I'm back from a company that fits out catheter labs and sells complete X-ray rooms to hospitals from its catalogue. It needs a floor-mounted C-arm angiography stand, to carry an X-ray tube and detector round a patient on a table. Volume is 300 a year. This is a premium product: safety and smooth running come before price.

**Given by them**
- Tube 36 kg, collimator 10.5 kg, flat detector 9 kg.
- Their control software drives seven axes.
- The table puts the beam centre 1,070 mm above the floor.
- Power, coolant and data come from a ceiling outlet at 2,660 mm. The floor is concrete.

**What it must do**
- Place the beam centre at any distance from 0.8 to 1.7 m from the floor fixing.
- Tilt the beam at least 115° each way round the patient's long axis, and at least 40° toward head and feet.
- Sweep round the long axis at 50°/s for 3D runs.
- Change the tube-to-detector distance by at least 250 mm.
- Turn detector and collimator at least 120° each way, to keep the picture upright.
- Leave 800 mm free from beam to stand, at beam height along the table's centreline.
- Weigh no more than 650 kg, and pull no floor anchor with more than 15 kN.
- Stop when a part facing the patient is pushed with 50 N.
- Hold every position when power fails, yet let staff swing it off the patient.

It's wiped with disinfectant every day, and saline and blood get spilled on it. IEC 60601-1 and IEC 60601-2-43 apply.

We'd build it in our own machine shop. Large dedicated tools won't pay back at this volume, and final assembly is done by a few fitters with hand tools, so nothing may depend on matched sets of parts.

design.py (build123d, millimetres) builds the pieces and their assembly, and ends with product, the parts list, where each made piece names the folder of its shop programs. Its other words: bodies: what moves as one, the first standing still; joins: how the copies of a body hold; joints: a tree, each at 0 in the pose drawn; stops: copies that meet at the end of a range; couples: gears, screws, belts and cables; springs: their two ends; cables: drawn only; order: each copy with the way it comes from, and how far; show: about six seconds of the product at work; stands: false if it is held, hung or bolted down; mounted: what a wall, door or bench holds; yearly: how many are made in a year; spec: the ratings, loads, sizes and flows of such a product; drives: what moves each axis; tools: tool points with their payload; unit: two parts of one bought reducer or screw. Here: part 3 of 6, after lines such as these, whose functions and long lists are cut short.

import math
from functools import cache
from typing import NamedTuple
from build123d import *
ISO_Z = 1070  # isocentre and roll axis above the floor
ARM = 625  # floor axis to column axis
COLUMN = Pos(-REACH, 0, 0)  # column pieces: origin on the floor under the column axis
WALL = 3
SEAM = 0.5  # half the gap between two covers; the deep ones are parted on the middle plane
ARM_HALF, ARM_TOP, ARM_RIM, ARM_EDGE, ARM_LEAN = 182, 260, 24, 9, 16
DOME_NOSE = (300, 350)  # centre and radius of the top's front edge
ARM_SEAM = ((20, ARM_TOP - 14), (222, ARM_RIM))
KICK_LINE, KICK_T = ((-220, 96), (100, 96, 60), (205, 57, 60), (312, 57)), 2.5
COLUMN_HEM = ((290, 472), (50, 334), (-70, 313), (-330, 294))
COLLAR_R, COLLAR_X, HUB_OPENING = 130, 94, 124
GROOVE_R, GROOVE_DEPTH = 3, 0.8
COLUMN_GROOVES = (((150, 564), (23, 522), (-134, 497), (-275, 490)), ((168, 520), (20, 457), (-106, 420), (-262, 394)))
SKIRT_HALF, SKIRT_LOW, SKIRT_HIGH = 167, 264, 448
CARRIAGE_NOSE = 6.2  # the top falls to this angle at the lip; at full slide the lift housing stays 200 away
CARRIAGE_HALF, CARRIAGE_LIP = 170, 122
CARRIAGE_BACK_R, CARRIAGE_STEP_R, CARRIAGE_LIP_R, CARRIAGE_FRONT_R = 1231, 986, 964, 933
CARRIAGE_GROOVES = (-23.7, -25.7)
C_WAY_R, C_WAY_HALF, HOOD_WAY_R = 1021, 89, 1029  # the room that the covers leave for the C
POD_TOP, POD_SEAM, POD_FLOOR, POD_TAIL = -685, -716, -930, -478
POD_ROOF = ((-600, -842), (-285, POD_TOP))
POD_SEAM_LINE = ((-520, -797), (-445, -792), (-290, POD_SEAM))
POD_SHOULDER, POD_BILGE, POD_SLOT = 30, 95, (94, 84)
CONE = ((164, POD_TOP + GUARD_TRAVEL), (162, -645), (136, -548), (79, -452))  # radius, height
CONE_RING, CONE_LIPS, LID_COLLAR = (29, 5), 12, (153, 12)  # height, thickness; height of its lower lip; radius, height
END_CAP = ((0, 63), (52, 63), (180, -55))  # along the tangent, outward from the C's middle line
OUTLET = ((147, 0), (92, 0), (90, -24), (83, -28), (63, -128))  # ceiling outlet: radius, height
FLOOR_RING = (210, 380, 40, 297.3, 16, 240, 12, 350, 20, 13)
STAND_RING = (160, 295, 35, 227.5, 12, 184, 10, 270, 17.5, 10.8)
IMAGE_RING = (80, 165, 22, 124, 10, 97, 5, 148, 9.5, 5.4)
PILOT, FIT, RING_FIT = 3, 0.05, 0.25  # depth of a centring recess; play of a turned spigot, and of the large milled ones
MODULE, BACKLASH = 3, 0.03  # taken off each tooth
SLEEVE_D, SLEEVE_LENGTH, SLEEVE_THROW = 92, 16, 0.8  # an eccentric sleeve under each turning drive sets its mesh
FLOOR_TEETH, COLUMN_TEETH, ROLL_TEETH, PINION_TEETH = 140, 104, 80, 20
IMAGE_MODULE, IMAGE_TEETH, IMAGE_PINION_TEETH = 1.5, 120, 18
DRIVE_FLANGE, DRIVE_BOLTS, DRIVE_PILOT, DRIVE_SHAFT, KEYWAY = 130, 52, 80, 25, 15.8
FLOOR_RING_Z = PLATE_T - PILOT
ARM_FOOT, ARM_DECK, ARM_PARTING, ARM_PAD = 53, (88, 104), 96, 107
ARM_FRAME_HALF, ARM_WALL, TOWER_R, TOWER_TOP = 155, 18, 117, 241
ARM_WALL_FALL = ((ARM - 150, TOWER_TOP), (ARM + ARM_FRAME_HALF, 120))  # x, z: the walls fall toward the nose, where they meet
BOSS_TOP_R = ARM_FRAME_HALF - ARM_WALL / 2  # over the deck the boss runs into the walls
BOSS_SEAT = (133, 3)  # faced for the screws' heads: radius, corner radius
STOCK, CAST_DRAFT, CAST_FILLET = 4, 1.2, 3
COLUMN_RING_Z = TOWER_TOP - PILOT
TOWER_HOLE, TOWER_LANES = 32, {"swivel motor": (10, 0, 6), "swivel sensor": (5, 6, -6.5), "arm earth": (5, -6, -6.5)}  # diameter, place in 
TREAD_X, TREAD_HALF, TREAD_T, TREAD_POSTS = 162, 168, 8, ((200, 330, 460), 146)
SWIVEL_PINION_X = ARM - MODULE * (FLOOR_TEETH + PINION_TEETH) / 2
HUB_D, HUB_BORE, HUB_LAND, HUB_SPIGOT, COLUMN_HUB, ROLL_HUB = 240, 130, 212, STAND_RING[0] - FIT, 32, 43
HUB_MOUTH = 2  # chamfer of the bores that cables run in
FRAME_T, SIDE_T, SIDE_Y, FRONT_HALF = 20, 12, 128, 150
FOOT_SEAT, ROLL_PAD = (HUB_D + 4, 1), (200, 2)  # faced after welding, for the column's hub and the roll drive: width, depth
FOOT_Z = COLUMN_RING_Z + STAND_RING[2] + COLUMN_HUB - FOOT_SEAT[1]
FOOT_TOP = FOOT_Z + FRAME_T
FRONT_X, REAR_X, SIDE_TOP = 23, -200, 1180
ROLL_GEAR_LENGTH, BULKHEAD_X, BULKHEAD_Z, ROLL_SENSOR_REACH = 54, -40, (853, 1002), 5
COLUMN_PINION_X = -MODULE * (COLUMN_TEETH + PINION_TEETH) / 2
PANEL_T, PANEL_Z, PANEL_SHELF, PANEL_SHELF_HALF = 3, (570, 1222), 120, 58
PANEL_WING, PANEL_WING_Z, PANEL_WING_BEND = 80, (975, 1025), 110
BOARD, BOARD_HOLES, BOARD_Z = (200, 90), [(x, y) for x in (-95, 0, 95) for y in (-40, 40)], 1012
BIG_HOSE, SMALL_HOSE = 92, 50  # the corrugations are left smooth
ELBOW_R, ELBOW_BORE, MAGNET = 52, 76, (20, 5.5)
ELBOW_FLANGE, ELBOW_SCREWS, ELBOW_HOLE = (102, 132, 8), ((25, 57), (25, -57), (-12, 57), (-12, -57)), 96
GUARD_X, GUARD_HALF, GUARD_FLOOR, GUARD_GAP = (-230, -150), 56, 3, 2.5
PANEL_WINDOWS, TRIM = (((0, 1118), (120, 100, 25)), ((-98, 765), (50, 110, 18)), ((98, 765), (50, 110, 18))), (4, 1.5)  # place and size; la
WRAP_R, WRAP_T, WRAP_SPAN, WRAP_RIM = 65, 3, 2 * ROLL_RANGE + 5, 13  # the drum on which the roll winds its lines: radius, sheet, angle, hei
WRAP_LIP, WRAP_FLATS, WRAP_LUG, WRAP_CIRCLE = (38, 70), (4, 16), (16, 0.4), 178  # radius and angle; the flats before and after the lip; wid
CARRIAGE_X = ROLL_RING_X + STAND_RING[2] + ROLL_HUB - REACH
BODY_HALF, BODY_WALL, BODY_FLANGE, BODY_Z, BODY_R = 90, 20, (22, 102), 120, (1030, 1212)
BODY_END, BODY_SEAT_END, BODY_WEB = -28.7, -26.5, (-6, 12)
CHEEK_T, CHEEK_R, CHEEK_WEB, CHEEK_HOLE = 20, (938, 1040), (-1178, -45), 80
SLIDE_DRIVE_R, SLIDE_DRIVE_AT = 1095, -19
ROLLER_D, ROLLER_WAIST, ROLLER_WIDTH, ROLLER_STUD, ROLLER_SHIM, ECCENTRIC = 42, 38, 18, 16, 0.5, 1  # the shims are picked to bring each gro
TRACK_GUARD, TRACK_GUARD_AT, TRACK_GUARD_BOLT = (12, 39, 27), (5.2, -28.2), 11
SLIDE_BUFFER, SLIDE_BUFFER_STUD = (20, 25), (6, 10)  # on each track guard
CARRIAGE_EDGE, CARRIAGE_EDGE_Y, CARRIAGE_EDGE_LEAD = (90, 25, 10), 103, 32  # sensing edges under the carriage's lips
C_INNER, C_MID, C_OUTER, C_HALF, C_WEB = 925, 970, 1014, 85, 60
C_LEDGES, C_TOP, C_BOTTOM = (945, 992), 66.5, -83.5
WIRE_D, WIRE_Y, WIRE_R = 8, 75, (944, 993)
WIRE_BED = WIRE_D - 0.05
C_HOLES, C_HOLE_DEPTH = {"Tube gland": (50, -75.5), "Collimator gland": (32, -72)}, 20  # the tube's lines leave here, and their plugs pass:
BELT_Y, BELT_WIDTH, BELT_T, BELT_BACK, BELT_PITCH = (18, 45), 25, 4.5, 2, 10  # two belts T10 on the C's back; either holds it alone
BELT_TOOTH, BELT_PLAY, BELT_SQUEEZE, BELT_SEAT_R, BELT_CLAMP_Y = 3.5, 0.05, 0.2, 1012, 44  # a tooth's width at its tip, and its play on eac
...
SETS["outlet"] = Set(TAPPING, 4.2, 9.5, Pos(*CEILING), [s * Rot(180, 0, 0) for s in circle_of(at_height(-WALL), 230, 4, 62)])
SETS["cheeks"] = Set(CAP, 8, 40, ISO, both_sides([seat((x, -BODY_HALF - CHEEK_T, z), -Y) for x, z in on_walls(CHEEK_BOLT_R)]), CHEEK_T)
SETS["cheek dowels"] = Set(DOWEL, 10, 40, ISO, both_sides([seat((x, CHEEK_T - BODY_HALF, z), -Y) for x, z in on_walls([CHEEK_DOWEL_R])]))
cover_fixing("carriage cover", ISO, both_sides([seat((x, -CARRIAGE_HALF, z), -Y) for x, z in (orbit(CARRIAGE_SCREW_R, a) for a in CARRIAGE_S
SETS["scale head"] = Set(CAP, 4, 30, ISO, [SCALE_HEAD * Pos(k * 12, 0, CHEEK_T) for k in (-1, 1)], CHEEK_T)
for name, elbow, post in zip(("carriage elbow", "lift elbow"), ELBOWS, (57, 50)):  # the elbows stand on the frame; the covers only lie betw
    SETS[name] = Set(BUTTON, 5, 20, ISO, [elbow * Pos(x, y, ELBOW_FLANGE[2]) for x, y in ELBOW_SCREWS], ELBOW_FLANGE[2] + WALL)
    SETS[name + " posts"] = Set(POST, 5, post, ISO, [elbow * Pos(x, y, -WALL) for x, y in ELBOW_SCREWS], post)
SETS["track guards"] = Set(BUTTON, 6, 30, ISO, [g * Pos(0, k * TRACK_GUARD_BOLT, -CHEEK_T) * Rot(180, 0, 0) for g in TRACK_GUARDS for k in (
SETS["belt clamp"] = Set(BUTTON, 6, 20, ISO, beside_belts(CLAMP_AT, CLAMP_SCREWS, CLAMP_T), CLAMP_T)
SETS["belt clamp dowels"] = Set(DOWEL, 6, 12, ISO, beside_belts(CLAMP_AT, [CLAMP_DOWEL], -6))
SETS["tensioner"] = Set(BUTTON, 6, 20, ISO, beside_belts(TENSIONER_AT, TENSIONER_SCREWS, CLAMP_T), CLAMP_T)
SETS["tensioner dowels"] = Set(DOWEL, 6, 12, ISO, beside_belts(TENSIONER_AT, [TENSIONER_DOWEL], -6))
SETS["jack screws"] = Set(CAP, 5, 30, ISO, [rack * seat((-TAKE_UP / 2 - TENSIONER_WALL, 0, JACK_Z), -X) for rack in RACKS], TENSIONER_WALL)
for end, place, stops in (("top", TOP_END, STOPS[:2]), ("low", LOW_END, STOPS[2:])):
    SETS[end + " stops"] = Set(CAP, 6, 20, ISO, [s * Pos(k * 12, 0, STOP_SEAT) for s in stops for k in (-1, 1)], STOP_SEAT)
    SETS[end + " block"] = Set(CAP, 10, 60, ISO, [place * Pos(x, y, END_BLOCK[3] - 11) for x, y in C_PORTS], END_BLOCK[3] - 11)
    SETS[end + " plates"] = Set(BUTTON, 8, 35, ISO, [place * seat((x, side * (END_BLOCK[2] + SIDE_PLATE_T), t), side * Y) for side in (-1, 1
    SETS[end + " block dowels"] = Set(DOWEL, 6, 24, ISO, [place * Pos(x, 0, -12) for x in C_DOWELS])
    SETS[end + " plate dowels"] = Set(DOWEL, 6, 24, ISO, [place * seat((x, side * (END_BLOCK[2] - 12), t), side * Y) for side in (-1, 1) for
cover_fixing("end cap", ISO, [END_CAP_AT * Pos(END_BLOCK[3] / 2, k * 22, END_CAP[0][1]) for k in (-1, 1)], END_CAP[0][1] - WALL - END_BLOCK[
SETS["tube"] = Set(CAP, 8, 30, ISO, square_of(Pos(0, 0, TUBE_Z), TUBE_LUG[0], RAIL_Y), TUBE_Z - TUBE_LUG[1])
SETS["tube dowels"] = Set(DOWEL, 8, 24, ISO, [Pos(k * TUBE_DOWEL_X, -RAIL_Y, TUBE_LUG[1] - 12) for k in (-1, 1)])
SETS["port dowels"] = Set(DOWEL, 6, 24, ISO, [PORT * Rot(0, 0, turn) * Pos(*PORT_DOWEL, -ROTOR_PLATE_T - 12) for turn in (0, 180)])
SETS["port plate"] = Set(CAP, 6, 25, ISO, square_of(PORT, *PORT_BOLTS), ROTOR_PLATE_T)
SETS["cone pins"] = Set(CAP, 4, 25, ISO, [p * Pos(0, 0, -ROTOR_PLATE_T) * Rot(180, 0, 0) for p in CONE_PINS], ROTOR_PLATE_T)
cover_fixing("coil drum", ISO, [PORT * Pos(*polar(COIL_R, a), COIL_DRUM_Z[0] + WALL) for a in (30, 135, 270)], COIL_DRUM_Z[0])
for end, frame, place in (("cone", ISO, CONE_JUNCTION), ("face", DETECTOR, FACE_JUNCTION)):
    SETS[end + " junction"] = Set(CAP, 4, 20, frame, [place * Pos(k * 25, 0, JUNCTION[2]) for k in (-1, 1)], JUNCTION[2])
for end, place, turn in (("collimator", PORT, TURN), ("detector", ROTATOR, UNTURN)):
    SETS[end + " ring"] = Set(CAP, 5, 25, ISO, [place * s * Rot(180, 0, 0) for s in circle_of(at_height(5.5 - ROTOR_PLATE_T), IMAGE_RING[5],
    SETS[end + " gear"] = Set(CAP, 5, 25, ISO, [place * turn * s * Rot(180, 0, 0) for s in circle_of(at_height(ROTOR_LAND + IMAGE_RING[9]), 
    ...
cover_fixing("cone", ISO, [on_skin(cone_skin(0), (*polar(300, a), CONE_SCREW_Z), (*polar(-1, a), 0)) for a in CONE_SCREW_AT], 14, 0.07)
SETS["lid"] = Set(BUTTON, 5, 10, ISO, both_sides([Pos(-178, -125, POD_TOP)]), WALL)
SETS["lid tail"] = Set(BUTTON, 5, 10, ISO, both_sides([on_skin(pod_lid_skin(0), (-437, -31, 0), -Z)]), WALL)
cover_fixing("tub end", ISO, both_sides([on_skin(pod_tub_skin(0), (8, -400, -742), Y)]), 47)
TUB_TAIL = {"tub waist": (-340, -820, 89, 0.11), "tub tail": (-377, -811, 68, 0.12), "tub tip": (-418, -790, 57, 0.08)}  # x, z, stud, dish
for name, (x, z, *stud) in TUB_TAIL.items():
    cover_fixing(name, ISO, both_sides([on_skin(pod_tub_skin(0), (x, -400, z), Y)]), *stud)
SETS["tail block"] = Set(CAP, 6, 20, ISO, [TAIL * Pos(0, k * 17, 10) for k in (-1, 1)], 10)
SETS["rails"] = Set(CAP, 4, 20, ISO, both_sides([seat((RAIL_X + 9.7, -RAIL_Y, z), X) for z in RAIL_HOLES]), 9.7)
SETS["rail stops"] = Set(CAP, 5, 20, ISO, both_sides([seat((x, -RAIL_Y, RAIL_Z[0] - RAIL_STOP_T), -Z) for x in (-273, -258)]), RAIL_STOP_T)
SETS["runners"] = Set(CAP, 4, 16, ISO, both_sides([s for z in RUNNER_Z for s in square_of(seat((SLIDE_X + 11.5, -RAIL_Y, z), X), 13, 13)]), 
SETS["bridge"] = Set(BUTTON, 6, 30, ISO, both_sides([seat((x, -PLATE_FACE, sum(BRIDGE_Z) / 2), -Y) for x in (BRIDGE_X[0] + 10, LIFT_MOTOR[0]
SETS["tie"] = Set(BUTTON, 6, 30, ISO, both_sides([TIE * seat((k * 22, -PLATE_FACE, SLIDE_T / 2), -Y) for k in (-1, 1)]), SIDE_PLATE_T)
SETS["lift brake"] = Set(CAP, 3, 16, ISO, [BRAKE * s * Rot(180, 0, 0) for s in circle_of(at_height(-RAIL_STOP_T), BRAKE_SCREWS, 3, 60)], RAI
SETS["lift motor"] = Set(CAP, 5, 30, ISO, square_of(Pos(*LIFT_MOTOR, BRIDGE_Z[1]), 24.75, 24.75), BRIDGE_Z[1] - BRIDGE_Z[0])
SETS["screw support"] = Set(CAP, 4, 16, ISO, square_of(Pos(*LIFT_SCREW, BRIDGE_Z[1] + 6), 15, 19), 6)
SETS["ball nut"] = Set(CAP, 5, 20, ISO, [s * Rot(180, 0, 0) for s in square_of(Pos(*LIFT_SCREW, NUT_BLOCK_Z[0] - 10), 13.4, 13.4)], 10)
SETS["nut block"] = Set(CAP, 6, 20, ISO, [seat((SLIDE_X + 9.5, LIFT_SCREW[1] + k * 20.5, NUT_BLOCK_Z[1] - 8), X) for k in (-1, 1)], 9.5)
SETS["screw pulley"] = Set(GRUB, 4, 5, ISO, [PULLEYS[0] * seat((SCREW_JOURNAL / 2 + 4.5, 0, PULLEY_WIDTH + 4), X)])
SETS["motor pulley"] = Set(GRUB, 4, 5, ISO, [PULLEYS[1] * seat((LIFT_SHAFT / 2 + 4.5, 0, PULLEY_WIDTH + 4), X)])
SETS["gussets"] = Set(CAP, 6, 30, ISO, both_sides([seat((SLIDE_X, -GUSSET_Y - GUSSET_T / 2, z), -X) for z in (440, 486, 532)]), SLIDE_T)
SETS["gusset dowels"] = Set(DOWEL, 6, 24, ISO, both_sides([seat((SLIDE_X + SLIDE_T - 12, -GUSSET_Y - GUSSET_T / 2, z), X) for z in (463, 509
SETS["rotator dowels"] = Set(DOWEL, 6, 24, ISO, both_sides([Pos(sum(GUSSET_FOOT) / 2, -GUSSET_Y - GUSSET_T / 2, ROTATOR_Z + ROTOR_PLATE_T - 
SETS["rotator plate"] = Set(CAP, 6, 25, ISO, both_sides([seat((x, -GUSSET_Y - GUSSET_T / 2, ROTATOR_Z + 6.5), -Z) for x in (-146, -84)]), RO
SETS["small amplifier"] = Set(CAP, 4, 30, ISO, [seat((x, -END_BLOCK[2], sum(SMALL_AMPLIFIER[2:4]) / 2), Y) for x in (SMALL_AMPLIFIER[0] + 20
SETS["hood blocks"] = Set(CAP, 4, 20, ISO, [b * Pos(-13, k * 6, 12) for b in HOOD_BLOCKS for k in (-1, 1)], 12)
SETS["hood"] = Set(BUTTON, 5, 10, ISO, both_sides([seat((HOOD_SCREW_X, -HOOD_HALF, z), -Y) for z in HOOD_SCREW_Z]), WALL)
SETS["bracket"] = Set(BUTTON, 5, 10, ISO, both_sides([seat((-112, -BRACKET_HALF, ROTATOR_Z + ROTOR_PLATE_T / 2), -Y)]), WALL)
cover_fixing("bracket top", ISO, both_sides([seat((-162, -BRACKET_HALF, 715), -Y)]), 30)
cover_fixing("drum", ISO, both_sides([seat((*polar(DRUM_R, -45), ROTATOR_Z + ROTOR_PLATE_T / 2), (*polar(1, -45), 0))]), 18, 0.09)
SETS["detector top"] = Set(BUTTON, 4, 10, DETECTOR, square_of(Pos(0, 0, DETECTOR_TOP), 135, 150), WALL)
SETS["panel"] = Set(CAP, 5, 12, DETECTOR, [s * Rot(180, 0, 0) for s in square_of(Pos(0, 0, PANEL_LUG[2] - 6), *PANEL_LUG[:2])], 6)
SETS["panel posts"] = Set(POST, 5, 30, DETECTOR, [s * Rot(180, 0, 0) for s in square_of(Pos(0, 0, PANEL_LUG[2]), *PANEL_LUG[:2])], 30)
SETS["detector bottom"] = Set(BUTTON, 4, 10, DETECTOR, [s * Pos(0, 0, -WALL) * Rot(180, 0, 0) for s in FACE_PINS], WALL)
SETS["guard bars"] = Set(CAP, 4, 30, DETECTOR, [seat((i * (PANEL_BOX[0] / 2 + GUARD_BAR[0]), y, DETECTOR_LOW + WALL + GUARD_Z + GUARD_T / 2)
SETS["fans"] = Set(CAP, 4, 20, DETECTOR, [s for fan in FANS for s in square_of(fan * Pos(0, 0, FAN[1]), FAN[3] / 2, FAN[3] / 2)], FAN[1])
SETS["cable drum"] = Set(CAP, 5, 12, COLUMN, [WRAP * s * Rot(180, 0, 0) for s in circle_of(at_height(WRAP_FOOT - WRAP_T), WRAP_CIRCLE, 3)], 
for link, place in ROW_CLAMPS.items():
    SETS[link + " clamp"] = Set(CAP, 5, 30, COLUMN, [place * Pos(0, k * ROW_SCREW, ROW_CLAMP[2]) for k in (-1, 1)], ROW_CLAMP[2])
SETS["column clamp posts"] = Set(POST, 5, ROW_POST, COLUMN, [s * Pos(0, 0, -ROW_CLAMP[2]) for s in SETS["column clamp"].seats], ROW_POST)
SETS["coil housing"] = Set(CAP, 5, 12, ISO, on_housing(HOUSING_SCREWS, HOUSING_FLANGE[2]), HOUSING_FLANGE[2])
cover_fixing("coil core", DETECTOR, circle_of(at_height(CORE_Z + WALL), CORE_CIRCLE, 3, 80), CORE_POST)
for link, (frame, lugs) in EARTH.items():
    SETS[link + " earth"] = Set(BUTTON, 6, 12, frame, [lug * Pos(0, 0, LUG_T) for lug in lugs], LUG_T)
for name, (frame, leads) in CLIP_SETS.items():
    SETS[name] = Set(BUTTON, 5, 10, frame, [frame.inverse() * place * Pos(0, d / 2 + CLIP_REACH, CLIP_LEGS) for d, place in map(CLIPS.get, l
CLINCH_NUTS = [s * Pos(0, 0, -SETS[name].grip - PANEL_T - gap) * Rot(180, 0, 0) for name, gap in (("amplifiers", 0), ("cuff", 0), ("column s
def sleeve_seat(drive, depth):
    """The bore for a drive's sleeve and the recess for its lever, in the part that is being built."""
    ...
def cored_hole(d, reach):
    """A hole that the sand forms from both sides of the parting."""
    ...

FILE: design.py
def cast_ring(x, inner, outer, z):
    """A drafted ring from the arm's parting up or down to z; one that is narrower than the deck has a fillet at its foot."""
    lean, deck = abs(z - ARM_PARTING) * tan(CAST_DRAFT), ARM_DECK[z > ARM_PARTING]
    foot = [(outer + 5, ARM_PARTING), (outer + 5, deck), (outer - abs(deck - ARM_PARTING) * tan(CAST_DRAFT), deck, CAST_FILLET)] if outer < ARM_FRAME_HALF else [(outer, ARM_PARTING)]
    return Pos(x, 0, 0) * turned((inner, ARM_PARTING), *foot, (outer - lean, z), (inner + lean, z))


def arm_wall(side):
    """The section of one of the arm's walls, with the fillet at its foot."""
    half, deck, lean = ARM_FRAME_HALF, ARM_DECK[1], (TOWER_TOP - 6 - ARM_PARTING) * tan(CAST_DRAFT)
    return Plane.YZ * outline((side * half, ARM_PARTING), (side * (half - lean), TOWER_TOP - 6), (side * (half - ARM_WALL + lean), TOWER_TOP - 6), (side * (half - ARM_WALL), deck, CAST_FILLET), (side * (half - ARM_WALL - 5), deck), (side * (half - ARM_WALL - 5), ARM_PARTING))


@cache
def arm_casting():
    """The swivel arm as cast: a trough with a tower for the column ring, whose walls close round the boss for the floor ring."""
    half, (under, deck) = ARM_FRAME_HALF, ARM_DECK
    with BuildSketch() as plan:
        with Locations((ARM / 2, 0)):
            SlotCenterToCenter(ARM, 2 * half)
    with BuildPart() as arm:
        for z in (under, deck):
            add(Pos(0, 0, ARM_PARTING) * tapered(plan.face(), z - ARM_PARTING, CAST_DRAFT))
        fall = across(outline((0, 0), (0, TOWER_TOP), *ARM_WALL_FALL, (ARM + half, 0)), -half, half)
        add(Pos(ARM, 0, 0) * Solid.revolve(arm_wall(-1), 180, Axis.Z) & fall)
        for side in (-1, 1):
            add(Solid.extrude(arm_wall(side), (ARM, 0, 0)) & fall)
            add(Pos(66, side * 131, ARM_PARTING) * tapered(rounded(52, 24, 6), TOWER_TOP - 6 - ARM_PARTING, CAST_DRAFT))
        for x, outer, top, bottom in ((0, half, TOWER_TOP + STOCK, ARM_FOOT - STOCK), (ARM, 137, ARM_PAD + STOCK, ARM_FOOT - STOCK)):
            inner = TOWER_R if x == 0 else 92
            add(rod(2 * inner + 2, (x, 0, under - 1), Z, 30), mode=Mode.SUBTRACT)
            add([cast_ring(x, inner, max(outer, BOSS_TOP_R), top), cast_ring(x, inner, outer, bottom)])
        add(Pos(SWIVEL_PINION_X, 0, ARM_PARTING) * tapered(rounded(DRIVE_FLANGE + 6, DRIVE_FLANGE + 6, 14), ARM_PAD + STOCK - ARM_PARTING, CAST_DRAFT))
        add(Pos(SWIVEL_PINION_X, 0, ARM_PARTING) * cored_hole(SLEEVE_D - 2 * STOCK, 20), mode=Mode.SUBTRACT)
        fillet([e for e in inside_edges(arm.part) if abs(e.center().X - SWIVEL_PINION_X) < 75 and abs(e.center().Y) < 75], CAST_FILLET)
        fillet([e for e in inside_edges(arm.part) if 100 < e.center().Z < 110 and e.length > 50], CAST_FILLET)
        fillet([e for e in inside_edges(arm.part) if abs(e.center().Z - ARM_PAD - STOCK) < 0.1], CAST_FILLET)
    return arm.part


ARM_GATE_X = ARM + ARM_FRAME_HALF - 2  # the gate is milled off here
ARM_CLAMP_HOLES = ((230, 100), (230, -100), (480, 70), (480, -70))  # drains, by which the casting is also held


def make_swivel_arm():
    land, spigot = FLOOR_RING_Z + FLOOR_RING[2], (FLOOR_RING[0] - RING_FIT) / 2
    with BuildPart() as arm:
        add(arm_casting())
        add([block(-200, 200, -200, 200, TOWER_TOP, 300), block(-200, 900, -200, 200, 0, ARM_FOOT)], mode=Mode.SUBTRACT)
        add(block(ARM_GATE_X, 900, -50, 50, 0, 200), mode=Mode.SUBTRACT)
        add(rod(STAND_RING[1] + RING_FIT, (0, 0, COLUMN_RING_Z), Z, 10), mode=Mode.SUBTRACT)
        add(Pos(ARM, 0, 0) * turned((spigot, 0), (150, 0), (150, land), (spigot, land)), mode=Mode.SUBTRACT)
        add([Pos(ARM, 0, ARM_PAD) * turned((0, 0), (BOSS_SEAT[0], 0, BOSS_SEAT[1]), (BOSS_SEAT[0], 10), (0, 10)), block(SWIVEL_PINION_X - 70, SWIVEL_PINION_X + 70, -70, 70, ARM_PAD, 130)], mode=Mode.SUBTRACT)
        sleeve_seat(SWIVEL_DRIVE, 25)
        drill([SENSORS["swivel"]], 12, 0, -30)
        drill([Pos(x, y, ARM_PAD) for x, y in ARM_CLAMP_HOLES], 6.6, 25)
        drill([TOWER_WAY], TOWER_HOLE, 45)
        clear("arm")
        thread("swivel drive", 20)
        thread("column ring")
        thread("tread posts")
        thread("arm cover side posts", 24)
        thread("arm cover rear posts")
        thread("arm earth", 17)
        thread("arm clips", 17)
    return arm.part


def make_tread_plate():
    """Bears the foot of whoever steps on the arm."""
    with BuildPart() as plate:
        with BuildSketch(Plane.XY.offset(ARM_TOP - WALL)):
            add(outline((TREAD_X, -TREAD_HALF, 8), (700, -TREAD_HALF), (700, TREAD_HALF), (TREAD_X, TREAD_HALF, 8)))
            with Locations((DOME_NOSE[0], 0)):
                Circle(DOME_NOSE[1] - 12, mode=Mode.INTERSECT)
        extrude(amount=-TREAD_T)
        clear("tread", 3)
        thread("arm cover top", TREAD_T)
    return plate.part


def arm_seam(side):
    """What lies before (1) or behind (-1) the slanted seam of the arm's covers."""
    (x0, z0), (x1, z1) = ARM_SEAM
    foot = x0 - z0 * (x1 - x0) / (z1 - z0)
    return Pos(-side * 2 * SEAM, 0, 0) * across(outline((foot, 0), (x0, z0, 20), (x0, 300), (side * 1100, 300), (side * 1100, 0)), -400, 400)


ARM_FRONT_BOX = (0, 1100, -400, 400, ARM_RIM, 300)
ARM_REAR_BOX = (-300, ARM_SEAM[1][0], -400, 400, ARM_RIM, 300)
ARM_COVER_HOLE = STAND_RING[1] + 8


def arm_cover(keep, side, *screws):
    with BuildPart() as cover:
        add(shell(arm_skin, block(*keep), arm_seam(side), rod(ARM_COVER_HOLE, (0, 0, ARM_TOP - 2 * WALL), Z, 20)))
        for name in screws:
            clear(name)
    return cover.part


def make_arm_front_cover():
    return arm_cover(ARM_FRONT_BOX, -1, "arm cover side", "arm cover top")


def make_arm_rear_cover():
    return arm_cover(ARM_REAR_BOX, 1, "arm cover rear", "kick strip")


KICK_BOX = (-300, KICK_LINE[-1][0], -300, 300, ARM_RIM, KICK_LINE[0][1])


def above_kick_line():
    return outline(*KICK_LINE[1:], (KICK_LINE[-1][0], 0), (400, 0), (400, 200), (-300, 200), (-300, KICK_LINE[0][1]))


def make_kick_strip():
    with BuildPart() as strip:
        add(shell(kick_skin, block(*KICK_BOX), across(above_kick_line(), -300, 300)))
        clear("kick strip")
    return strip.part


# ---------------------------------------------------------------- column: a weldment of five plates
def hub(length):
    """Spacer between a slewing ring's inner ring (z = 0) and what it carries."""
    spigot, land, bore = HUB_SPIGOT / 2, HUB_LAND / 2, HUB_BORE / 2
    with BuildPart() as ring:
        add(turned((bore, HUB_MOUTH - 4), (bore + HUB_MOUTH, -4), (spigot - 0.8, -4), (spigot, -3.2), (spigot, 0), (land, 0), (land, 2), (HUB_D / 2 - 1, 2), (HUB_D / 2, 3), (HUB_D / 2, length - 1), (HUB_D / 2 - 1, length), (bore + HUB_MOUTH, length), (bore, length - HUB_MOUTH)))
        drill(circle_of(at_height(length), STAND_RING[5], STAND_RING[4], 15), CLEARANCE[10], length)
        drill(circle_of(at_height(length), STAND_RING[5], 2), 8, 14)
    return ring.part


def make_column_hub():
    return hub(COLUMN_HUB)


def make_roll_hub():
    return hub(ROLL_HUB)


ROLL_GEAR_RECESS = 204


def make_roll_gear():
    """Its spigot points to -z, into the roll ring."""
    spigot, land, length = HUB_SPIGOT / 2, HUB_LAND / 2, ROLL_GEAR_LENGTH
    with BuildPart() as gear:
        extrude(Pos(0, 0, length - 30) * gear_face(MODULE, ROLL_TEETH), 30)
        add(turned((0, -4), (spigot - 0.8, -4), (spigot, -3.2), (spigot, 0), (land, 0), (land, length), (0, length)))
        drill([Pos(0, 0, length)], HUB_BORE, length + 4)
        bolts = circle_of(at_height(length), STAND_RING[5], STAND_RING[4], 15)
        drill(bolts, CLEARANCE[10], length)
        drill([Pos(0, 0, length)], ROLL_GEAR_RECESS, 13)
        chamfer([e for e in gear.edges().filter_by(GeomType.CIRCLE) if abs(e.radius - HUB_BORE / 2) < 0.01], HUB_MOUTH)
        thread("cable drum", into=ROLL_GEAR_AT.inverse() * COLUMN)
    return gear.part


def make_drum_shell():
    """Turns with the roll gear. The lines come out of the bore inside it, and pass the clamp in its open side and a rounded lip onto its outside."""
    lip, lip_angle = WRAP_LIP
    with BuildPart() as drum:
        add(ring_sector(WRAP_R - WRAP_T, WRAP_R, WRAP_END, WRAP_FOOT, WRAP_START, WRAP_START + WRAP_SPAN))
        add(WRAP_LIP_AT * block(lip - WRAP_T, lip, 0, WRAP_FLATS[0], WRAP_END, WRAP_FOOT))
        add(WRAP_LIP_AT * ring_sector(lip - WRAP_T, lip, WRAP_END, WRAP_FOOT, -lip_angle, 0))
        add(WRAP_SEAT * block(-WRAP_T, 0, -WRAP_FLATS[1], 0, WRAP_END, WRAP_FOOT))
        drill(DRUM_NUTS, 6.4, WRAP_T)
    return drum.part


def make_drum_flange():
    """Its lugs lie between the heads of the roll gear's screws, and their tips centre it in the gear's recess."""
    width, play = WRAP_LUG
    reach = (ROLL_GEAR_RECESS - width) / 2 - play
    with BuildPart() as flange:
        with BuildSketch(Plane.XY.offset(WRAP_FOOT)):
            Circle(WRAP_R + WRAP_RIM)
            with PolarLocations(reach / 2, 3):
                SlotCenterToCenter(reach, width)
            Circle(WRAP_R, mode=Mode.SUBTRACT)
        extrude(amount=-WRAP_T)
        clear("cable drum", into=WRAP.inverse())
    return flange.part


def make_drum_rim():
    """One on each side of the row keeps the lines on the drum."""
    with BuildPart() as rim:
        with BuildSketch():
            SlotArc(Edge.make_circle(WRAP_R + WRAP_RIM / 2, start_angle=0, end_angle=WRAP_SPAN), WRAP_RIM, rotation=WRAP_START)
        extrude(amount=WRAP_T)
    return rim.part


GUARD_ROOM = MODULE * (PINION_TEETH + 2) + 2 * GUARD_GAP

def make_column_foot():
    with BuildPart() as foot:
        with BuildSketch(Plane.XY.offset(FOOT_Z)):
            add(outline((155, -152, 108), (155, 152, 108), (-70, 152, 60), (-254, 114, 50), (-254, -114, 50), (-70, -152, 60)))
            Circle(HUB_BORE / 2, mode=Mode.SUBTRACT)
        extrude(amount=FRAME_T)
        drill([seat((0, 0, FOOT_Z), -Z)], *FOOT_SEAT)
        sleeve_seat(COLUMN_DRIVE, FRAME_T)
        drill(SETS["foot dowels"].seats, SLIP[8], 0, -40)
        drill([SENSORS["column"]], 12, 0, -30)
        clear("foot")
        thread("column drive", FRAME_T)
        thread("pinion guard")
    return foot.part


def make_pinion_guard():
    """Shuts the column's pinion in, where the skirt overhangs the arm and is open from below."""
    with BuildPart() as guard:
        with BuildSketch(Plane.XY.offset(SKIRT_LOW)):
            with Locations((sum(GUARD_X) / 2, 0)):
                RectangleRounded(GUARD_X[1] - GUARD_X[0], 2 * GUARD_HALF, 8)
            Circle(MODULE * (COLUMN_TEETH / 2 + 1) + GUARD_GAP, mode=Mode.SUBTRACT)
        extrude(amount=FOOT_Z - SKIRT_LOW)
        drill([Pos(COLUMN_PINION_X, 0, FOOT_Z)], GUARD_ROOM, FOOT_Z - SKIRT_LOW - GUARD_FLOOR)
        drill([Pos(COLUMN_PINION_X, 0, FOOT_Z)], DRIVE_SHAFT + 2 * GUARD_GAP, FOOT_Z - SKIRT_LOW)
        clear("pinion guard", 20)
    return guard.part


FRONT_HOLES = both_sides([seat((FRONT_X + FRAME_T, -112, z), X) for z in (690, 900)])  # it is held by them while it is milled


def make_column_front():
    with BuildPart() as plate:
        with BuildSketch(Plane.YZ.offset(FRONT_X)):
            add(outline((-FRONT_HALF, FOOT_TOP), (-105, FOOT_TOP), (-105, 640, 90), (105, 640, 90), (105, FOOT_TOP), (FRONT_HALF, FOOT_TOP), (FRONT_HALF + 3, ISO_Z), (-FRONT_HALF - 3, ISO_Z)))
            with Locations((0, ISO_Z)):
                Circle(FRONT_HALF + 3)
                Circle(125, mode=Mode.SUBTRACT)
            with Locations((0, 790)):
                RectangleRounded(170, 180, 50, mode=Mode.SUBTRACT)
        extrude(amount=FRAME_T)
        drill([ROLL_AXIS.offset(PILOT).location], STAND_RING[1] + RING_FIT, PILOT)
        thread("roll ring", FRAME_T)
        drill(FRONT_HOLES, 6.6, FRAME_T)
    return plate.part


def make_column_side():
    """The right one; the left is the same plate, moved across."""
    with BuildPart() as plate:
        with BuildSketch(Plane.XZ.offset(SIDE_Y)):
            add(outline((FRONT_X, FOOT_TOP), (FRONT_X, 1130), (-20, SIDE_TOP, 20), (REAR_X, SIDE_TOP, 10), (REAR_X, 560, 30), (-110, 400, 60), (-110, FOOT_TOP)))
            with Locations((-125, 720), (-125, 1020)):
                RectangleRounded(80, 150, 35, mode=Mode.SUBTRACT)
        extrude(amount=SIDE_T)
        thread("skirt posts", SIDE_T + 1)
        thread("magnet posts", SIDE_T)
        thread("column earth", SIDE_T)
        drill([seat((s.position.X, -SIDE_Y, s.position.Z), Y) for s in SETS["side clips"].seats + SETS["column clamp posts"].seats], 5, SIDE_T)
        tap([seat((REAR_X, -SIDE_Y - SIDE_T / 2, s.position.Z), -X) for s in SETS["rear panel"].seats[:3]], 6, 12)
    return plate.part


def make_bulkhead():
    with BuildPart() as plate:
        with BuildSketch(Plane.YZ.offset(BULKHEAD_X)):
            add(outline((-SIDE_Y, BULKHEAD_Z[0]), (SIDE_Y, BULKHEAD_Z[0]), (SIDE_Y, BULKHEAD_Z[1]), (-SIDE_Y, BULKHEAD_Z[1])))
        extrude(amount=FRAME_T)
        add(block(BULKHEAD_X, BULKHEAD_X + ROLL_PAD[1], -ROLL_PAD[0] / 2, ROLL_PAD[0] / 2, *BULKHEAD_Z), mode=Mode.SUBTRACT)
        sleeve_seat(ROLL_DRIVE, FRAME_T)
        drill([SENSORS["roll"]], 12, 0, -30)
        thread("roll drive", FRAME_T)
    return plate.part


def rear_panel_face():
    """The flat middle of the rear panel, as (y, z)."""
    half = SIDE_Y + SIDE_T
    with BuildSketch() as face:
        add(outline((-half, PANEL_Z[0], 6), (half, PANEL_Z[0], 6), (half, 1150, 6), (PANEL_SHELF_HALF + 20, 1195, 6), (PANEL_SHELF_HALF, 1195, 6), (PANEL_SHELF_HALF, PANEL_Z[1]), (-PANEL_SHELF_HALF, PANEL_Z[1]), (-PANEL_SHELF_HALF, 1195, 6), (-PANEL_SHELF_HALF - 20, 1195, 6), (-half, 1150, 6)))
        for at, size in PANEL_WINDOWS:
            with Locations(at):
                RectangleRounded(*size, mode=Mode.SUBTRACT)
    return face.face()


def make_rear_panel():
    """Carries amplifiers and board; its shelf takes the hose, its wings the shells."""
    with BuildPart() as panel:
        extrude(Plane.YZ.offset(PANEL_BACK) * rear_panel_face(), PANEL_T, dir=X)
        extrude(SHELF_START * bent_strip(1, SHELF_BEND, PANEL_SHELF, PANEL_T), PANEL_SHELF_HALF, both=True)
        for start in WING_STARTS:
            extrude(start * bent_strip(1, PANEL_WING_BEND, PANEL_WING, PANEL_T), (PANEL_WING_Z[1] - PANEL_WING_Z[0]) / 2, both=True)
        drill([CUFF], ELBOW_BORE, PANEL_T)
        clear("rear panel")
        thread("board posts", PANEL_T)
        drill(CLINCH_NUTS, 6.4, PANEL_T + 1, -1)
    return panel.part


COLUMN_BOX = (-400, 264, -200, -SEAM, COLUMN_HEM[-1][1], 1300)


def column_hem():
    return Wire([Edge.make_line(*COLUMN_HEM[:2]), Edge.make_tangent_arc(COLUMN_HEM[1], Vector(COLUMN_HEM[1]) - Vector(COLUMN_HEM[0]), COLUMN_HEM[2]), Edge.make_line(*COLUMN_HEM[2:])])


@cache
def column_groove_centres():
    lines = [Edge.make_spline(list(points)) for points in COLUMN_GROOVES]
    return [[(on_skin(column_skin(0), (p.X, -300, p.Y), Y) * Pos(0, 0, GROOVE_R - GROOVE_DEPTH * (1 if 0 < k < 16 else -0.3))).position for k, p in enumerate(line.positions([k / 16 for k in range(17)]))] for line in lines]


def under_hem():
    return Face(Wire([*column_hem().edges(), *Wire.make_polygon([COLUMN_HEM[-1], (COLUMN_HEM[-1][0], 200), (COLUMN_HEM[0][0], 200), COLUMN_HEM[0]], close=False).edges()]))


COLUMN_OPENINGS = [(disc(2 * HUB_OPENING), Plane((50, 0, ISO_Z), z_dir=X), 60), (disc(BIG_HOSE + 12), Plane(CUFF), 60)]


@cache
def make_column_shell_right():
    with BuildPart() as cover:
        add(shell(column_skin, block(*COLUMN_BOX), across(under_hem(), -200, 10), *map(prism, COLUMN_OPENINGS)))
        for centres in column_groove_centres():
            add(groove(centres), mode=Mode.SUBTRACT)
        clear("column shell")
    return cover.part


def make_column_shell_left():
    return left_of(make_column_shell_right())


SKIRT_BOX = (-300, 300, -200, -SEAM, SKIRT_LOW, SKIRT_HIGH)


@cache
def make_skirt_right():
    with BuildPart() as skirt:
        add(shell(skirt_skin, block(*SKIRT_BOX)))
        clear("skirt")
    return skirt.part


def make_skirt_left():
    return left_of(make_skirt_right())


OUTLET_BORE = BIG_HOSE + 8


def make_ceiling_outlet():
    """The flange is the 294 mm ceiling plate with its 100 mm outlet."""
    with BuildPart() as outlet:
        add(shell(outlet_skin, rod(2 * OUTLET[0][0], (0, 0, -200), Z, 200), rod(OUTLET_BORE, (0, 0, -200), Z, 200)))
        drill(SETS["outlet"].seats, 4.5, WALL)
    return outlet.part


def make_stop_board():
    """Fuses the 24 V rail. When either channel of the stop circuit opens, it calls a quick stop, then drops the brakes, and last the torque."""
    with BuildPart() as board:
        with BuildSketch():
            Rectangle(*BOARD)
            with Locations(*BOARD_HOLES):
                Circle(1.6, mode=Mode.SUBTRACT)
        extrude(amount=1.6)
    return board.part


# ---------------------------------------------------------------- carriage
def cast_wall(face, y0, y1):
    """A side outline (x, z) at the parting y = 0, drafted out to both sides."""
    return [Plane.XZ * tapered(face, -y, CAST_DRAFT) for y in (y0, y1)]


def body_frame_face(grow):
    """Side outline of the carriage's walls: top, rear and bottom."""
    inner, outer = BODY_R
    with BuildSketch() as frame:
        add(outline((-inner, BODY_Z), (CARRIAGE_X + 4, BODY_Z), (CARRIAGE_X + 4, -BODY_Z), (-1300, -BODY_Z), orbit(1400, BODY_END), orbit(inner, BODY_END), orbit(inner, BODY_END + 3), (-inner, 0)))
        add(Circle(outer, mode=Mode.PRIVATE) + Pos(CARRIAGE_X + 20, 0) * Rectangle(32, 2 * BODY_Z, mode=Mode.PRIVATE), mode=Mode.INTERSECT)
        with BuildSketch(mode=Mode.SUBTRACT) as room:
            Circle(outer - BODY_WALL)
            low = lambda r: orbit(r, BODY_END + math.degrees(BODY_WALL / r))
            add(outline((-800, BODY_Z - BODY_WALL), (-1300, BODY_Z - BODY_WALL), (-1400, 0), low(1400), low(800)), mode=Mode.INTERSECT)
            fillet(room.vertices().sort_by(Axis.X)[:2], 12)
    face = frame.face()
    return inset(face if face.normal_at().Z > 0 else -face, -grow)

@cache
def carriage_casting():
    """The carriage body as cast, parted on y = 0: three walls, a web for the slide drive and a flange for the hub."""
    with BuildSketch() as web:
        Circle(BODY_R[1] - 8)
        Circle(BODY_R[0] - 3, mode=Mode.SUBTRACT)
        add(outline(orbit(900, -9), orbit(1400, -9), orbit(1400, BODY_END + 0.5), orbit(900, BODY_END + 0.5)), mode=Mode.INTERSECT)
    flange = outline((CARRIAGE_X - STOCK, -BODY_Z - 2, 4), (CARRIAGE_X + BODY_FLANGE[0] + STOCK, -BODY_Z - 2, 4), (CARRIAGE_X + BODY_FLANGE[0] + STOCK, BODY_Z + 2, 4), (CARRIAGE_X - STOCK, BODY_Z + 2, 4))
    with BuildPart() as body:
        add(cast_wall(body_frame_face(1), -BODY_FLANGE[1], BODY_FLANGE[1]))
        add([Plane.XZ * Pos(*orbit(r, a)) * tapered(disc(24), -BODY_FLANGE[1], CAST_DRAFT) for r, a in ((1062, -10.5), (1135, -25))])  # it stands on these while it is milled
        add(cast_wall(flange, -BODY_FLANGE[1], BODY_FLANGE[1]))
        add(cast_wall(web.face(), BODY_WEB[0] - STOCK, BODY_WEB[1]))
        x, z = orbit(SLIDE_DRIVE_R, SLIDE_DRIVE_AT)
        add(Plane((x, 0, z), z_dir=Y) * cored_hole(DRIVE_PILOT - 2 * STOCK, 20), mode=Mode.SUBTRACT)
        add(rod(HUB_BORE, (CARRIAGE_X - 20, 0, 0), X, 60), mode=Mode.SUBTRACT)
        fillet([e for e in inside_edges(body.part) if e.bounding_box().size.Y < 0.1 and e.length > 15], CAST_FILLET)
        fillet([e for e in inside_edges(body.part) if e.center().Z > -150], 2)
    return body.part


BODY_SEAT_X = CARRIAGE_X + BODY_FLANGE[0] + STOCK  # the cheeks' seats begin here
BODY_HOLES = [seat((x, BODY_WEB[1], z), Y) for x, z in (orbit(r, a) for r in (1105, 1165) for a in (-12, -25))]  # it is held by them while it is milled


def make_carriage_body():
    with BuildPart() as body:
        add(carriage_casting())
        for side in (-1, 1):
            add([block(BODY_SEAT_X, -800, side * BODY_HALF, side * 120, 0, 200), across(outline((0, 0), orbit(1500, BODY_SEAT_END), orbit(1500, -35)), side * BODY_HALF, side * 120)], mode=Mode.SUBTRACT)
        add(block(CARRIAGE_X - 20, CARRIAGE_X, -120, 120, -140, 140), mode=Mode.SUBTRACT)
        add(SLIDE_DRIVE * Solid.extrude(rounded(DRIVE_FLANGE + 4, DRIVE_FLANGE + 40, 11), (0, 0, 10)), mode=Mode.SUBTRACT)
        drill([SLIDE_DRIVE], DRIVE_PILOT + FIT, 25)
        drill(SETS["carriage dowels"].seats, SLIP[8], 0, -45)
        clear("carriage")
        drill(SETS["carriage"].seats, CAP_HEAD[10] + 1.5, 0, -12)
        thread("slide drive", 20)
        drill(BODY_HOLES, 6.6, 25)
        drill(IDLERS, ROLLER_STUD, 25)
        thread("cheeks")
        dowelled("cheek dowels")
        thread("carriage earth", 23)
    return body.part


def make_cheek():
    """Carries eight rollers, and on the left the hose's elbow. The right one; the left is the same plate, moved across."""
    (inner, outer), (back, low), to_right = CHEEK_R, CHEEK_WEB, Pos(0, -2 * BODY_HALF - CHEEK_T, 0)
    with BuildPart() as cheek:
        with BuildSketch(Plane.XZ.offset(BODY_HALF)):
            Circle(outer)
            add(outline((-1000, low - 20), (back + 40, low, 30), (back, low + 45, 30), (back, BODY_Z, 6), (-1000, BODY_Z)))
            add(outline(orbit(1000, BODY_END), (*orbit(1184, BODY_END), 6), (*orbit(1184, BODY_END + 1.3), 6), orbit(1000, BODY_END + 2)))
            Circle(inner, mode=Mode.SUBTRACT)
            add(outline(orbit(900, BODY_END), orbit(1400, BODY_END), (-1400, BODY_Z), (-1050, BODY_Z), orbit(900, CARRIAGE_NOSE - 0.8)), mode=Mode.INTERSECT)
            with Locations(CARRIAGE_ELBOW):
                Circle(CHEEK_HOLE / 2, mode=Mode.SUBTRACT)
        extrude(amount=CHEEK_T)
        drill(ROLLER_PLACES[1] + ROLLER_PLACES[-1], ROLLER_STUD, CHEEK_T)
        clear("track guards")
        clear("cheeks")
        clear("scale head")
        hole_and_slot("cheek dowels")
        thread("carriage cover posts", CHEEK_T)
        thread("carriage elbow posts", CHEEK_T, to_right)
    return cheek.part


def make_track_guard():
    """Fills the C's recess before the outer rollers, so that no finger reaches them, and carries a buffer."""
    with BuildPart() as guard:
        with BuildSketch():
            RectangleRounded(*TRACK_GUARD[:2], 3)
        extrude(amount=TRACK_GUARD[2])
        thread("track guards", into=TRACK_GUARDS[0].inverse())
        drill([on_guard(1)], SLIDE_BUFFER_STUD[0], TRACK_GUARD[0])
    return guard.part


CARRIAGE_BOX = (-1300, -700, -200, -SEAM, -700, 200)


CARRIAGE_OPENING = (disc(2 * HUB_OPENING), Plane((-1250, 0, 0), z_dir=X), 50)


def carriage_groove_centres():
    y = -CARRIAGE_HALF - GROOVE_R + GROOVE_DEPTH
    return [[Vector(x, y, z) for x, z in (orbit(r, a) for r in (CARRIAGE_BACK_R + 5, CARRIAGE_STEP_R - 12))] for a in CARRIAGE_GROOVES]


@cache
def make_carriage_cover_right():
    with BuildPart() as cover:
        add(shell(carriage_skin, block(*CARRIAGE_BOX), across(disc(2 * C_WAY_R), -C_WAY_HALF, C_WAY_HALF), prism(CARRIAGE_OPENING)))
        for centres in carriage_groove_centres():
            add(groove(centres), mode=Mode.SUBTRACT)
        clear("carriage cover")
        drill([CARRIAGE_EDGES[0] * Pos(CARRIAGE_EDGE_LEAD, 0)], 8, WALL + 1, -1)
    return cover.part


def make_carriage_cover_left():
    with BuildPart() as cover:
        add(left_of(make_carriage_cover_right()))
        drill(ELBOWS[:1], ELBOW_HOLE, 2 * WALL)
        clear("carriage elbow")
    return cover.part


# ---------------------------------------------------------------- the C
def c_section():
    """Extruded double H (radius, y): a box whose walls run out into ledges."""
    low, high = C_LEDGES
    half = [(C_INNER, 55), (C_INNER + 6, C_HALF), (low, C_HALF), (low, C_WEB), (high, C_WEB), (high, C_HALF), (C_OUTER, C_HALF)]
    room = [(939, 24), (963, 50), (977, 50), (1000, 24)]
    with BuildSketch() as section:
        add(outline(*half, *((r, -y) for r, y in half[::-1])))
        fillet([v for v in section.vertices() if abs(v.Y) == C_HALF and v.X not in C_LEDGES], 3)
        add(outline(*((r, y, 6) for r, y in room), *((r, -y, 6) for r, y in room[::-1])), mode=Mode.SUBTRACT)
    return section.face()


def wire_bed(radius, y):
    """The slot for one running wire, as (radius, y); it is milled after bending."""
    return band(radius - WIRE_D / 2, radius + WIRE_D / 2, y - WIRE_BED / 2, y + WIRE_BED / 2)


BELT_SEAT_HALF = 80


def belt_seat(place):
    """The room over the flat that is milled for a clamp or the tensioner, out to the C's left side."""
    return on_orbit(BELT_SEAT_R, math.degrees(math.atan2(place.position.Z, -place.position.X))) * block(-BELT_SEAT_HALF, BELT_SEAT_HALF, BELT_CLAMP_Y - CLAMP_HALF - 1, C_HALF + 1, 0, 10)


def make_c_profile():
    """Back, sides, recesses and wire beds are milled after bending, about one centre and from one side face; only the inner face stays as bent."""
    with BuildPart() as profile:
        add(swung(c_section(), C_BOTTOM, C_TOP))
        add([swung(wire_bed(r, side * WIRE_Y), C_BOTTOM - 1, C_TOP + 1) for r in WIRE_R for side in (-1, 1)], mode=Mode.SUBTRACT)
        for gland, (d, _) in C_HOLES.items():
            drill([C_GLANDS[gland]], d, C_HOLE_DEPTH, -2)
        add([belt_seat(CLAMP_AT), belt_seat(TENSIONER_AT)], mode=Mode.SUBTRACT)
        for end in ("top", "low"):
            thread(end + " block")
            thread(end + " stops", 22)
            dowelled(end + " block dowels")
        for name in ("belt clamp", "tensioner"):
            over_hollow, over_ledge = ([s for s in SETS[name].seats if (s.position.Y > BELT_CLAMP_Y) == outer] for outer in (False, True))
            drill(over_hollow, 6, CLAMP_T + 16)
            drill(over_ledge, 6, CLAMP_T + 9.5)
            drill(over_ledge, 5, CLAMP_T + 12)
            dowelled(name + " dowels", beyond=2)
        thread("tail block", 16)
    return profile.part


def belt_teeth(first, count, play=0.0):
    """Side outlines (x, z) of the teeth of a belt whose end is at first; their tips lie on the base."""
    tip, top = BELT_TOOTH / 2 + play, CLAMP_BASE + BELT_T - BELT_BACK
    root = tip + (top - CLAMP_BASE) * tan(20)
    return [Pos(first + (k + 0.5) * BELT_PITCH, 0) * outline((-tip, CLAMP_BASE), (tip, CLAMP_BASE), (root, top), (-root, top)) for k in range(count)]


CLAMP_LAND = CLAMP_BASE + BELT_T - BELT_BACK  # the belts' backs lie on it
CLAMP_ROOF = CLAMP_BASE + BELT_T - BELT_SQUEEZE


def make_toothed_plate():
    """Dowelled to the C under the upper ends of both belts, it takes their pull by its teeth."""
    with BuildPart() as plate:
        extrude(rounded(CLAMP_LENGTH, 2 * CLAMP_HALF, 3), CLAMP_LAND)
        add([across(gap, -CLAMP_HALF, CLAMP_HALF) for gap in belt_teeth(-CLAMP_LENGTH / 2, CLAMP_TEETH, BELT_PLAY)], mode=Mode.SUBTRACT)
        clear("belt clamp", into=CLAMP_AT.inverse())
        dowelled("belt clamp dowels", CLAMP_AT.inverse(), slip=True)
    return plate.part

def make_belt_clamp():
    """Keeps the belts down in the toothed plate."""
    with BuildPart() as clamp:
        extrude(Pos(0, 0, CLAMP_LAND) * rounded(CLAMP_LENGTH, 2 * CLAMP_HALF, 3), CLAMP_T - CLAMP_LAND)
        Box(CLAMP_LENGTH, 2 * CLAMP_WAY, CLAMP_ROOF, align=UP, mode=Mode.SUBTRACT)
        clear("belt clamp", into=CLAMP_AT.inverse())
    return clamp.part


def make_belt_rack():
    """Takes the lower end of one belt by its teeth. Its jack screw runs through the eye, and on into the window."""
    with BuildPart() as rack:
        extrude(Pos(RACK_LENGTH / 2, 0) * rounded(RACK_LENGTH, BELT_WIDTH, 2), RACK_T)
        add(block(RACK_HEAD, RACK_LENGTH, -BELT_WIDTH, BELT_WIDTH, CLAMP_LAND, RACK_T), mode=Mode.SUBTRACT)
        add([across(gap, -BELT_WIDTH, BELT_WIDTH) for gap in belt_teeth(RACK_HEAD, RACK_TEETH, BELT_PLAY)], mode=Mode.SUBTRACT)
        extrude(Pos(RACK_EYE + TAKE_UP / 2, 0) * rounded(TAKE_UP, 12, 3.2), RACK_T, mode=Mode.SUBTRACT)
        drill([seat((0, 0, JACK_Z), -X)], 5, RACK_EYE + 1)
    return rack.part


def make_tensioner_housing():
    """Guides both racks and keeps the belts down in them."""
    half = TENSIONER_LENGTH / 2
    with BuildPart() as housing:
        extrude(rounded(TENSIONER_LENGTH, 2 * CLAMP_HALF, 3), CLAMP_T)
        extrude(outline((half, -CLAMP_WAY), (half, CLAMP_WAY), (TENSIONER_WALL - half, CLAMP_WAY, 3), (TENSIONER_WALL - half, -CLAMP_WAY, 3)), CLAMP_ROOF, mode=Mode.SUBTRACT)
        clear("tensioner", into=TENSIONER_AT.inverse())
        clear("jack screws", into=TENSIONER_AT.inverse())
        dowelled("tensioner dowels", TENSIONER_AT.inverse(), CLAMP_T, slip=True)
    return housing.part


def running_wire(radius):
    with BuildPart() as wire:
        add(swung(Pos(radius, 0) * disc(WIRE_D), C_BOTTOM + 0.02, C_TOP - 0.02))
    return wire.part


def make_inner_wire():
    return running_wire(WIRE_R[0])


def make_outer_wire():
    return running_wire(WIRE_R[1])


BAND_T = 1


def make_side_band():
    """Wipe-clean liner of the recess, between the two stops."""
    with BuildPart() as strip:
        add(swung(band(C_LEDGES[0] + 0.5, C_LEDGES[1] - 0.5, 0, BAND_T), *BAND_ENDS))
    return strip.part


def make_end_stop():
    """Block in the recess that meets a buffer of the carriage; it passes between the wires."""
    with BuildPart() as stop:
        with BuildSketch():
            RectangleRounded(math.radians(STOP_SPAN) * C_MID - 2, 39, 4)
        extrude(amount=C_HALF - C_WEB)
        seats = [Pos(k * 12, 0, STOP_SEAT - WASHER_T) for k in (-1, 1)]
        drill(seats, CLEARANCE[6], STOP_SEAT)
        drill(seats, 13, 0, -20)
    return stop.part


def make_end_block():
    """Closes each end of the C, and takes the side plates of lift or cradle."""
    inward, outward, half, t = END_BLOCK
    with BuildPart() as end:
        with BuildSketch():
            add(outline((inward, -half), (outward, -half), (outward, half), (inward, half)))
            RectangleRounded(*END_WINDOW, 12, mode=Mode.SUBTRACT)
        extrude(amount=t)
        clear("low block", 12, LOW_END.inverse())
        thread("low plates", into=LOW_END.inverse())
        thread("end cap posts", into=LOW_END.inverse())
        dowelled("low block dowels", LOW_END.inverse(), slip=True)
        dowelled("low plate dowels", LOW_END.inverse())
    return end.part


END_CAP_BOX = (END_CAP[0][0] + SEAM, 300, -120, 120, END_CAP[2][1], 100)


def make_end_cap():
    with BuildPart() as cap:
        add(shell(end_cap_skin, block(*END_CAP_BOX)))
        clear("end cap", into=END_CAP_AT.inverse())
    return cap.part


def corner(end, x, t, radius=0):
    """x, z of a place on an end block."""
    p = (end * Pos(x, 0, t)).position
    return p.X, p.Z, radius


# ---------------------------------------------------------------- tube cradle and collimator drive
def make_cradle_plate():
    """The tube's seats are milled with the dowel holes. The right one takes the tube's two dowels."""
    x, z = TUBE_SEAT_X, TUBE_LUG[1]
    with BuildPart() as plate:
        with BuildSketch(Plane.XZ.offset(END_BLOCK[2])):
            add(outline(corner(LOW_END, END_BLOCK[1], 0), corner(LOW_END, END_BLOCK[1], END_BLOCK[3], 8), (-20, -985, 30), (x, z - 32, 10), (x, z), (-x, z), (-x, -880, 10), corner(LOW_END, -56, 0)))
            with Locations((0, TUBE_Z)):
                Circle(TUBE_D / 2 + 3, mode=Mode.SUBTRACT)
        extrude(amount=SIDE_PLATE_T)
        clear("low plates")
        dowelled("low plate dowels", beyond=9, slip=True)
        thread("tube")
        hole_and_slot("tube dowels")
    return plate.part


def rotor_plate(plan):
    """The fixed plate of an image rotator: z = 0 faces the ring, which stands on a land."""
    with BuildPart() as plate:
        extrude(plan, -ROTOR_PLATE_T)
        Cylinder(57, ROTOR_LAND, align=UP)
        Cylinder(IMAGE_RING[0] / 2 - FIT / 2, ROTOR_LAND + PILOT, align=UP)
        drill([Pos(0, 0, 10)], 66, 30)
        drill([IMAGE_MOTOR], 22 + FIT, 0, -6)
        drill([IMAGE_MOTOR], 37, 20)
        clear("collimator ring", 6, PORT.inverse())
        clear("collimator motor", into=PORT.inverse())
    return plate.part


def make_port_plate():
    with BuildPart() as plate:
        add(rotor_plate(outline((138, -148, 70), (138, 148, 70), (-192, 148, 16), (-192, 100, 16), (-140, 60, 20), (-140, -60, 20), (-192, -100, 16), (-192, -148, 16))))
        clear("port plate", into=PORT.inverse())
        hole_and_slot("port dowels", PORT.inverse(), 5)
        dowelled("collimator stop", PORT.inverse())
        clear("cone pins", into=PORT.inverse())
        thread("coil drum posts", ROTOR_PLATE_T, PORT.inverse())
        thread("lid", ROTOR_PLATE_T, PORT.inverse())
        drill([Pos(*COLLIMATOR_WAY), Pos(*CONE_WAY)], 16, ROTOR_PLATE_T)
    return plate.part


def make_image_gear():
    """A cup over the outer ring of an image rotator, toothed round its rim."""
    seat_z = ROTOR_LAND + IMAGE_RING[2]
    rim = IMAGE_MODULE * (IMAGE_TEETH / 2 - 1.25) - 0.6
    with BuildPart() as gear:
        extrude(Pos(0, 0, 10) * gear_face(IMAGE_MODULE, IMAGE_TEETH), 12)
        add(rod(2 * rim, (0, 0, 10), Z, IMAGE_GEAR_TOP - 10))
        add(ring_sector(IMAGE_RING[1] / 2 - 1, rim - 0.2, IMAGE_STOP[2], 12, 180 - IMAGE_STOP[1], 180 + IMAGE_STOP[1]))
        add(turned((0, 0), (IMAGE_RING[1] / 2 + FIT / 2, 0), (IMAGE_RING[1] / 2 + FIT / 2, seat_z), (67, seat_z), (67, seat_z + 1.5), (36, seat_z + 1.5), (36, IMAGE_GEAR_TOP), (0, IMAGE_GEAR_TOP)), mode=Mode.SUBTRACT)
        thread("collimator gear", IMAGE_GEAR_TOP - seat_z, (PORT * TURN).inverse())
        thread("collimator load", into=(PORT * TURN).inverse())
    return gear.part


def make_image_pinion():
    with BuildPart() as gear:
        Cylinder(9, 7, align=UP)
        extrude(Pos(0, 0, 7) * gear_face(IMAGE_MODULE, IMAGE_PINION_TEETH), 12)
        Cylinder(4.01, 19, align=UP, mode=Mode.SUBTRACT)
        drill([seat((10, 0, 3.5), X)], 4, 8)
    return gear.part


def make_guard_pin():
    """Guides a floating cover. Its head is the outer stop, and the target of a switch, which opens when the head lifts by 1."""
    (head, height), length = GUARD_HEAD, GUARD_Z + GUARD_T
    with BuildPart() as pin:
        add(turned((0, 0), (GUARD_PIN / 2 - 0.4, 0), (GUARD_PIN / 2, 0.4), (GUARD_PIN / 2, length), (head / 2, length), (head / 2, length + height), (0, length + height)))
        tap([seat((0, 0, 0), -Z)], 4, 11)
    return pin.part


def make_guard_spring():
    wire, outside, length = GUARD_SPRING
    with BuildPart() as spring:
        Cylinder(outside / 2, length, align=UP)
        Cylinder(outside / 2 - wire, length, align=UP, mode=Mode.SUBTRACT)
    return spring.part


def guide_holes(pins):
    """For each guard pin its guide, and beside it the thread M5 x 0.5 of its switch."""
    tops = [place * Pos(0, 0, GUARD_Z + GUARD_T) for place in pins]
    drill(tops, GUARD_HOLE, GUARD_T)
    drill([top * Pos(SWITCH_OFFSET, 0) for top in tops], 5, GUARD_T)


def make_cone_carrier():
    """Floats on three springs, and carries the cone: a push on its tip, or a tilt, opens a switch."""
    with BuildPart() as ring:
        with BuildSketch(Plane.XY.offset(PORT_Z + GUARD_Z)):
            Circle(CONE_CARRIER[1])
            Circle(CONE_CARRIER[0], mode=Mode.SUBTRACT)
        extrude(amount=GUARD_T)
        guide_holes(CONE_PINS)
        thread("cone posts")
        thread("cone junction", GUARD_T)
    return ring.part


def make_coil_drum():
    """Holds the turns of the collimator's lead, and keeps them off the gears."""
    with BuildPart() as drum:
        add(shell(coil_drum_skin, block(-200, 200, -200, 200, 0, COIL_DRUM_Z[1]), rod(COIL_DRUM_HOLE, (0, 0, 0), Z, 50)))
        clear("coil drum", into=PORT.inverse())
        drill([Pos(*COLLIMATOR_WAY, COIL_DRUM_Z[0] + WALL)], 14, WALL + 1, -1)
    return drum.part


def make_tail_block():
    """Stands on the C's inner face, and holds the tails of both tube covers."""
    (x0, z0), (x1, z1) = POD_ROOF
    slope = (z1 - z0) / (x1 - x0)
    roof = [(x, z0 + slope * (x - x0) - WALL * math.hypot(1, slope)) for x in TAIL_ROOF_X]
    with BuildPart() as stand:
        with BuildSketch(Plane.XZ):
            add(outline(orbit(C_INNER + 5, TAIL_SPAN[0]), (*roof[0], 3), (*roof[1], 3), (-326, -772, 20), (-280, -762, 6), (-280, -792, 6), (-334, -796, 12), orbit(C_INNER + 5, TAIL_SPAN[1])))
            Circle(C_INNER, mode=Mode.INTERSECT)
        extrude(amount=TAIL_HALF, both=True)
        clear("tail block", 90)
        for name in TUB_TAIL:
            thread(name + " posts")
        thread("lid tail")
    return stand.part


POD_LID_BOX = (POD_TAIL, 300, -400, 400, POD_SEAM_LINE[0][1], POD_TOP + LID_COLLAR[1])
POD_TUB_BOX = (POD_TAIL, 300, -400, 400, POD_FLOOR, POD_SEAM - SEAM)
POD_LID_HOLE = 288


def pod_seam(side):
    """What lies above (1) or below (-1) the seam of the tube covers."""
    a, b, c = POD_SEAM_LINE
    return Pos(0, 0, -side * SEAM) * across(outline(a, (*b, 60), (*c, 200), (320, POD_SEAM), (320, POD_SEAM + side * 300), (a[0], POD_SEAM + side * 300)), -420, 420)


def pod_slot():
    half, end = POD_SLOT
    return outline((-600, -half), (end, -half, 10.5), (end, half, 10.5), (-600, half))


def make_tube_lid():
    with BuildPart() as lid:
        add(shell(pod_lid_skin, block(*POD_LID_BOX), pod_seam(-1), rod(POD_LID_HOLE, (0, 0, POD_SEAM), Z, 60)))
        clear("lid")
        clear("lid tail")
    return lid.part


def make_tube_tub():
    with BuildPart() as tub:
        add(shell(pod_tub_skin, block(*POD_TUB_BOX), pod_seam(1), Solid.extrude(Pos(0, 0, -1000) * pod_slot(), (0, 0, 300))))
        for name in ("tub end", *TUB_TAIL):
            clear(name)
    return tub.part


CONE_BOX = (-200, 200, -200, 200, CONE[0][1], 0)
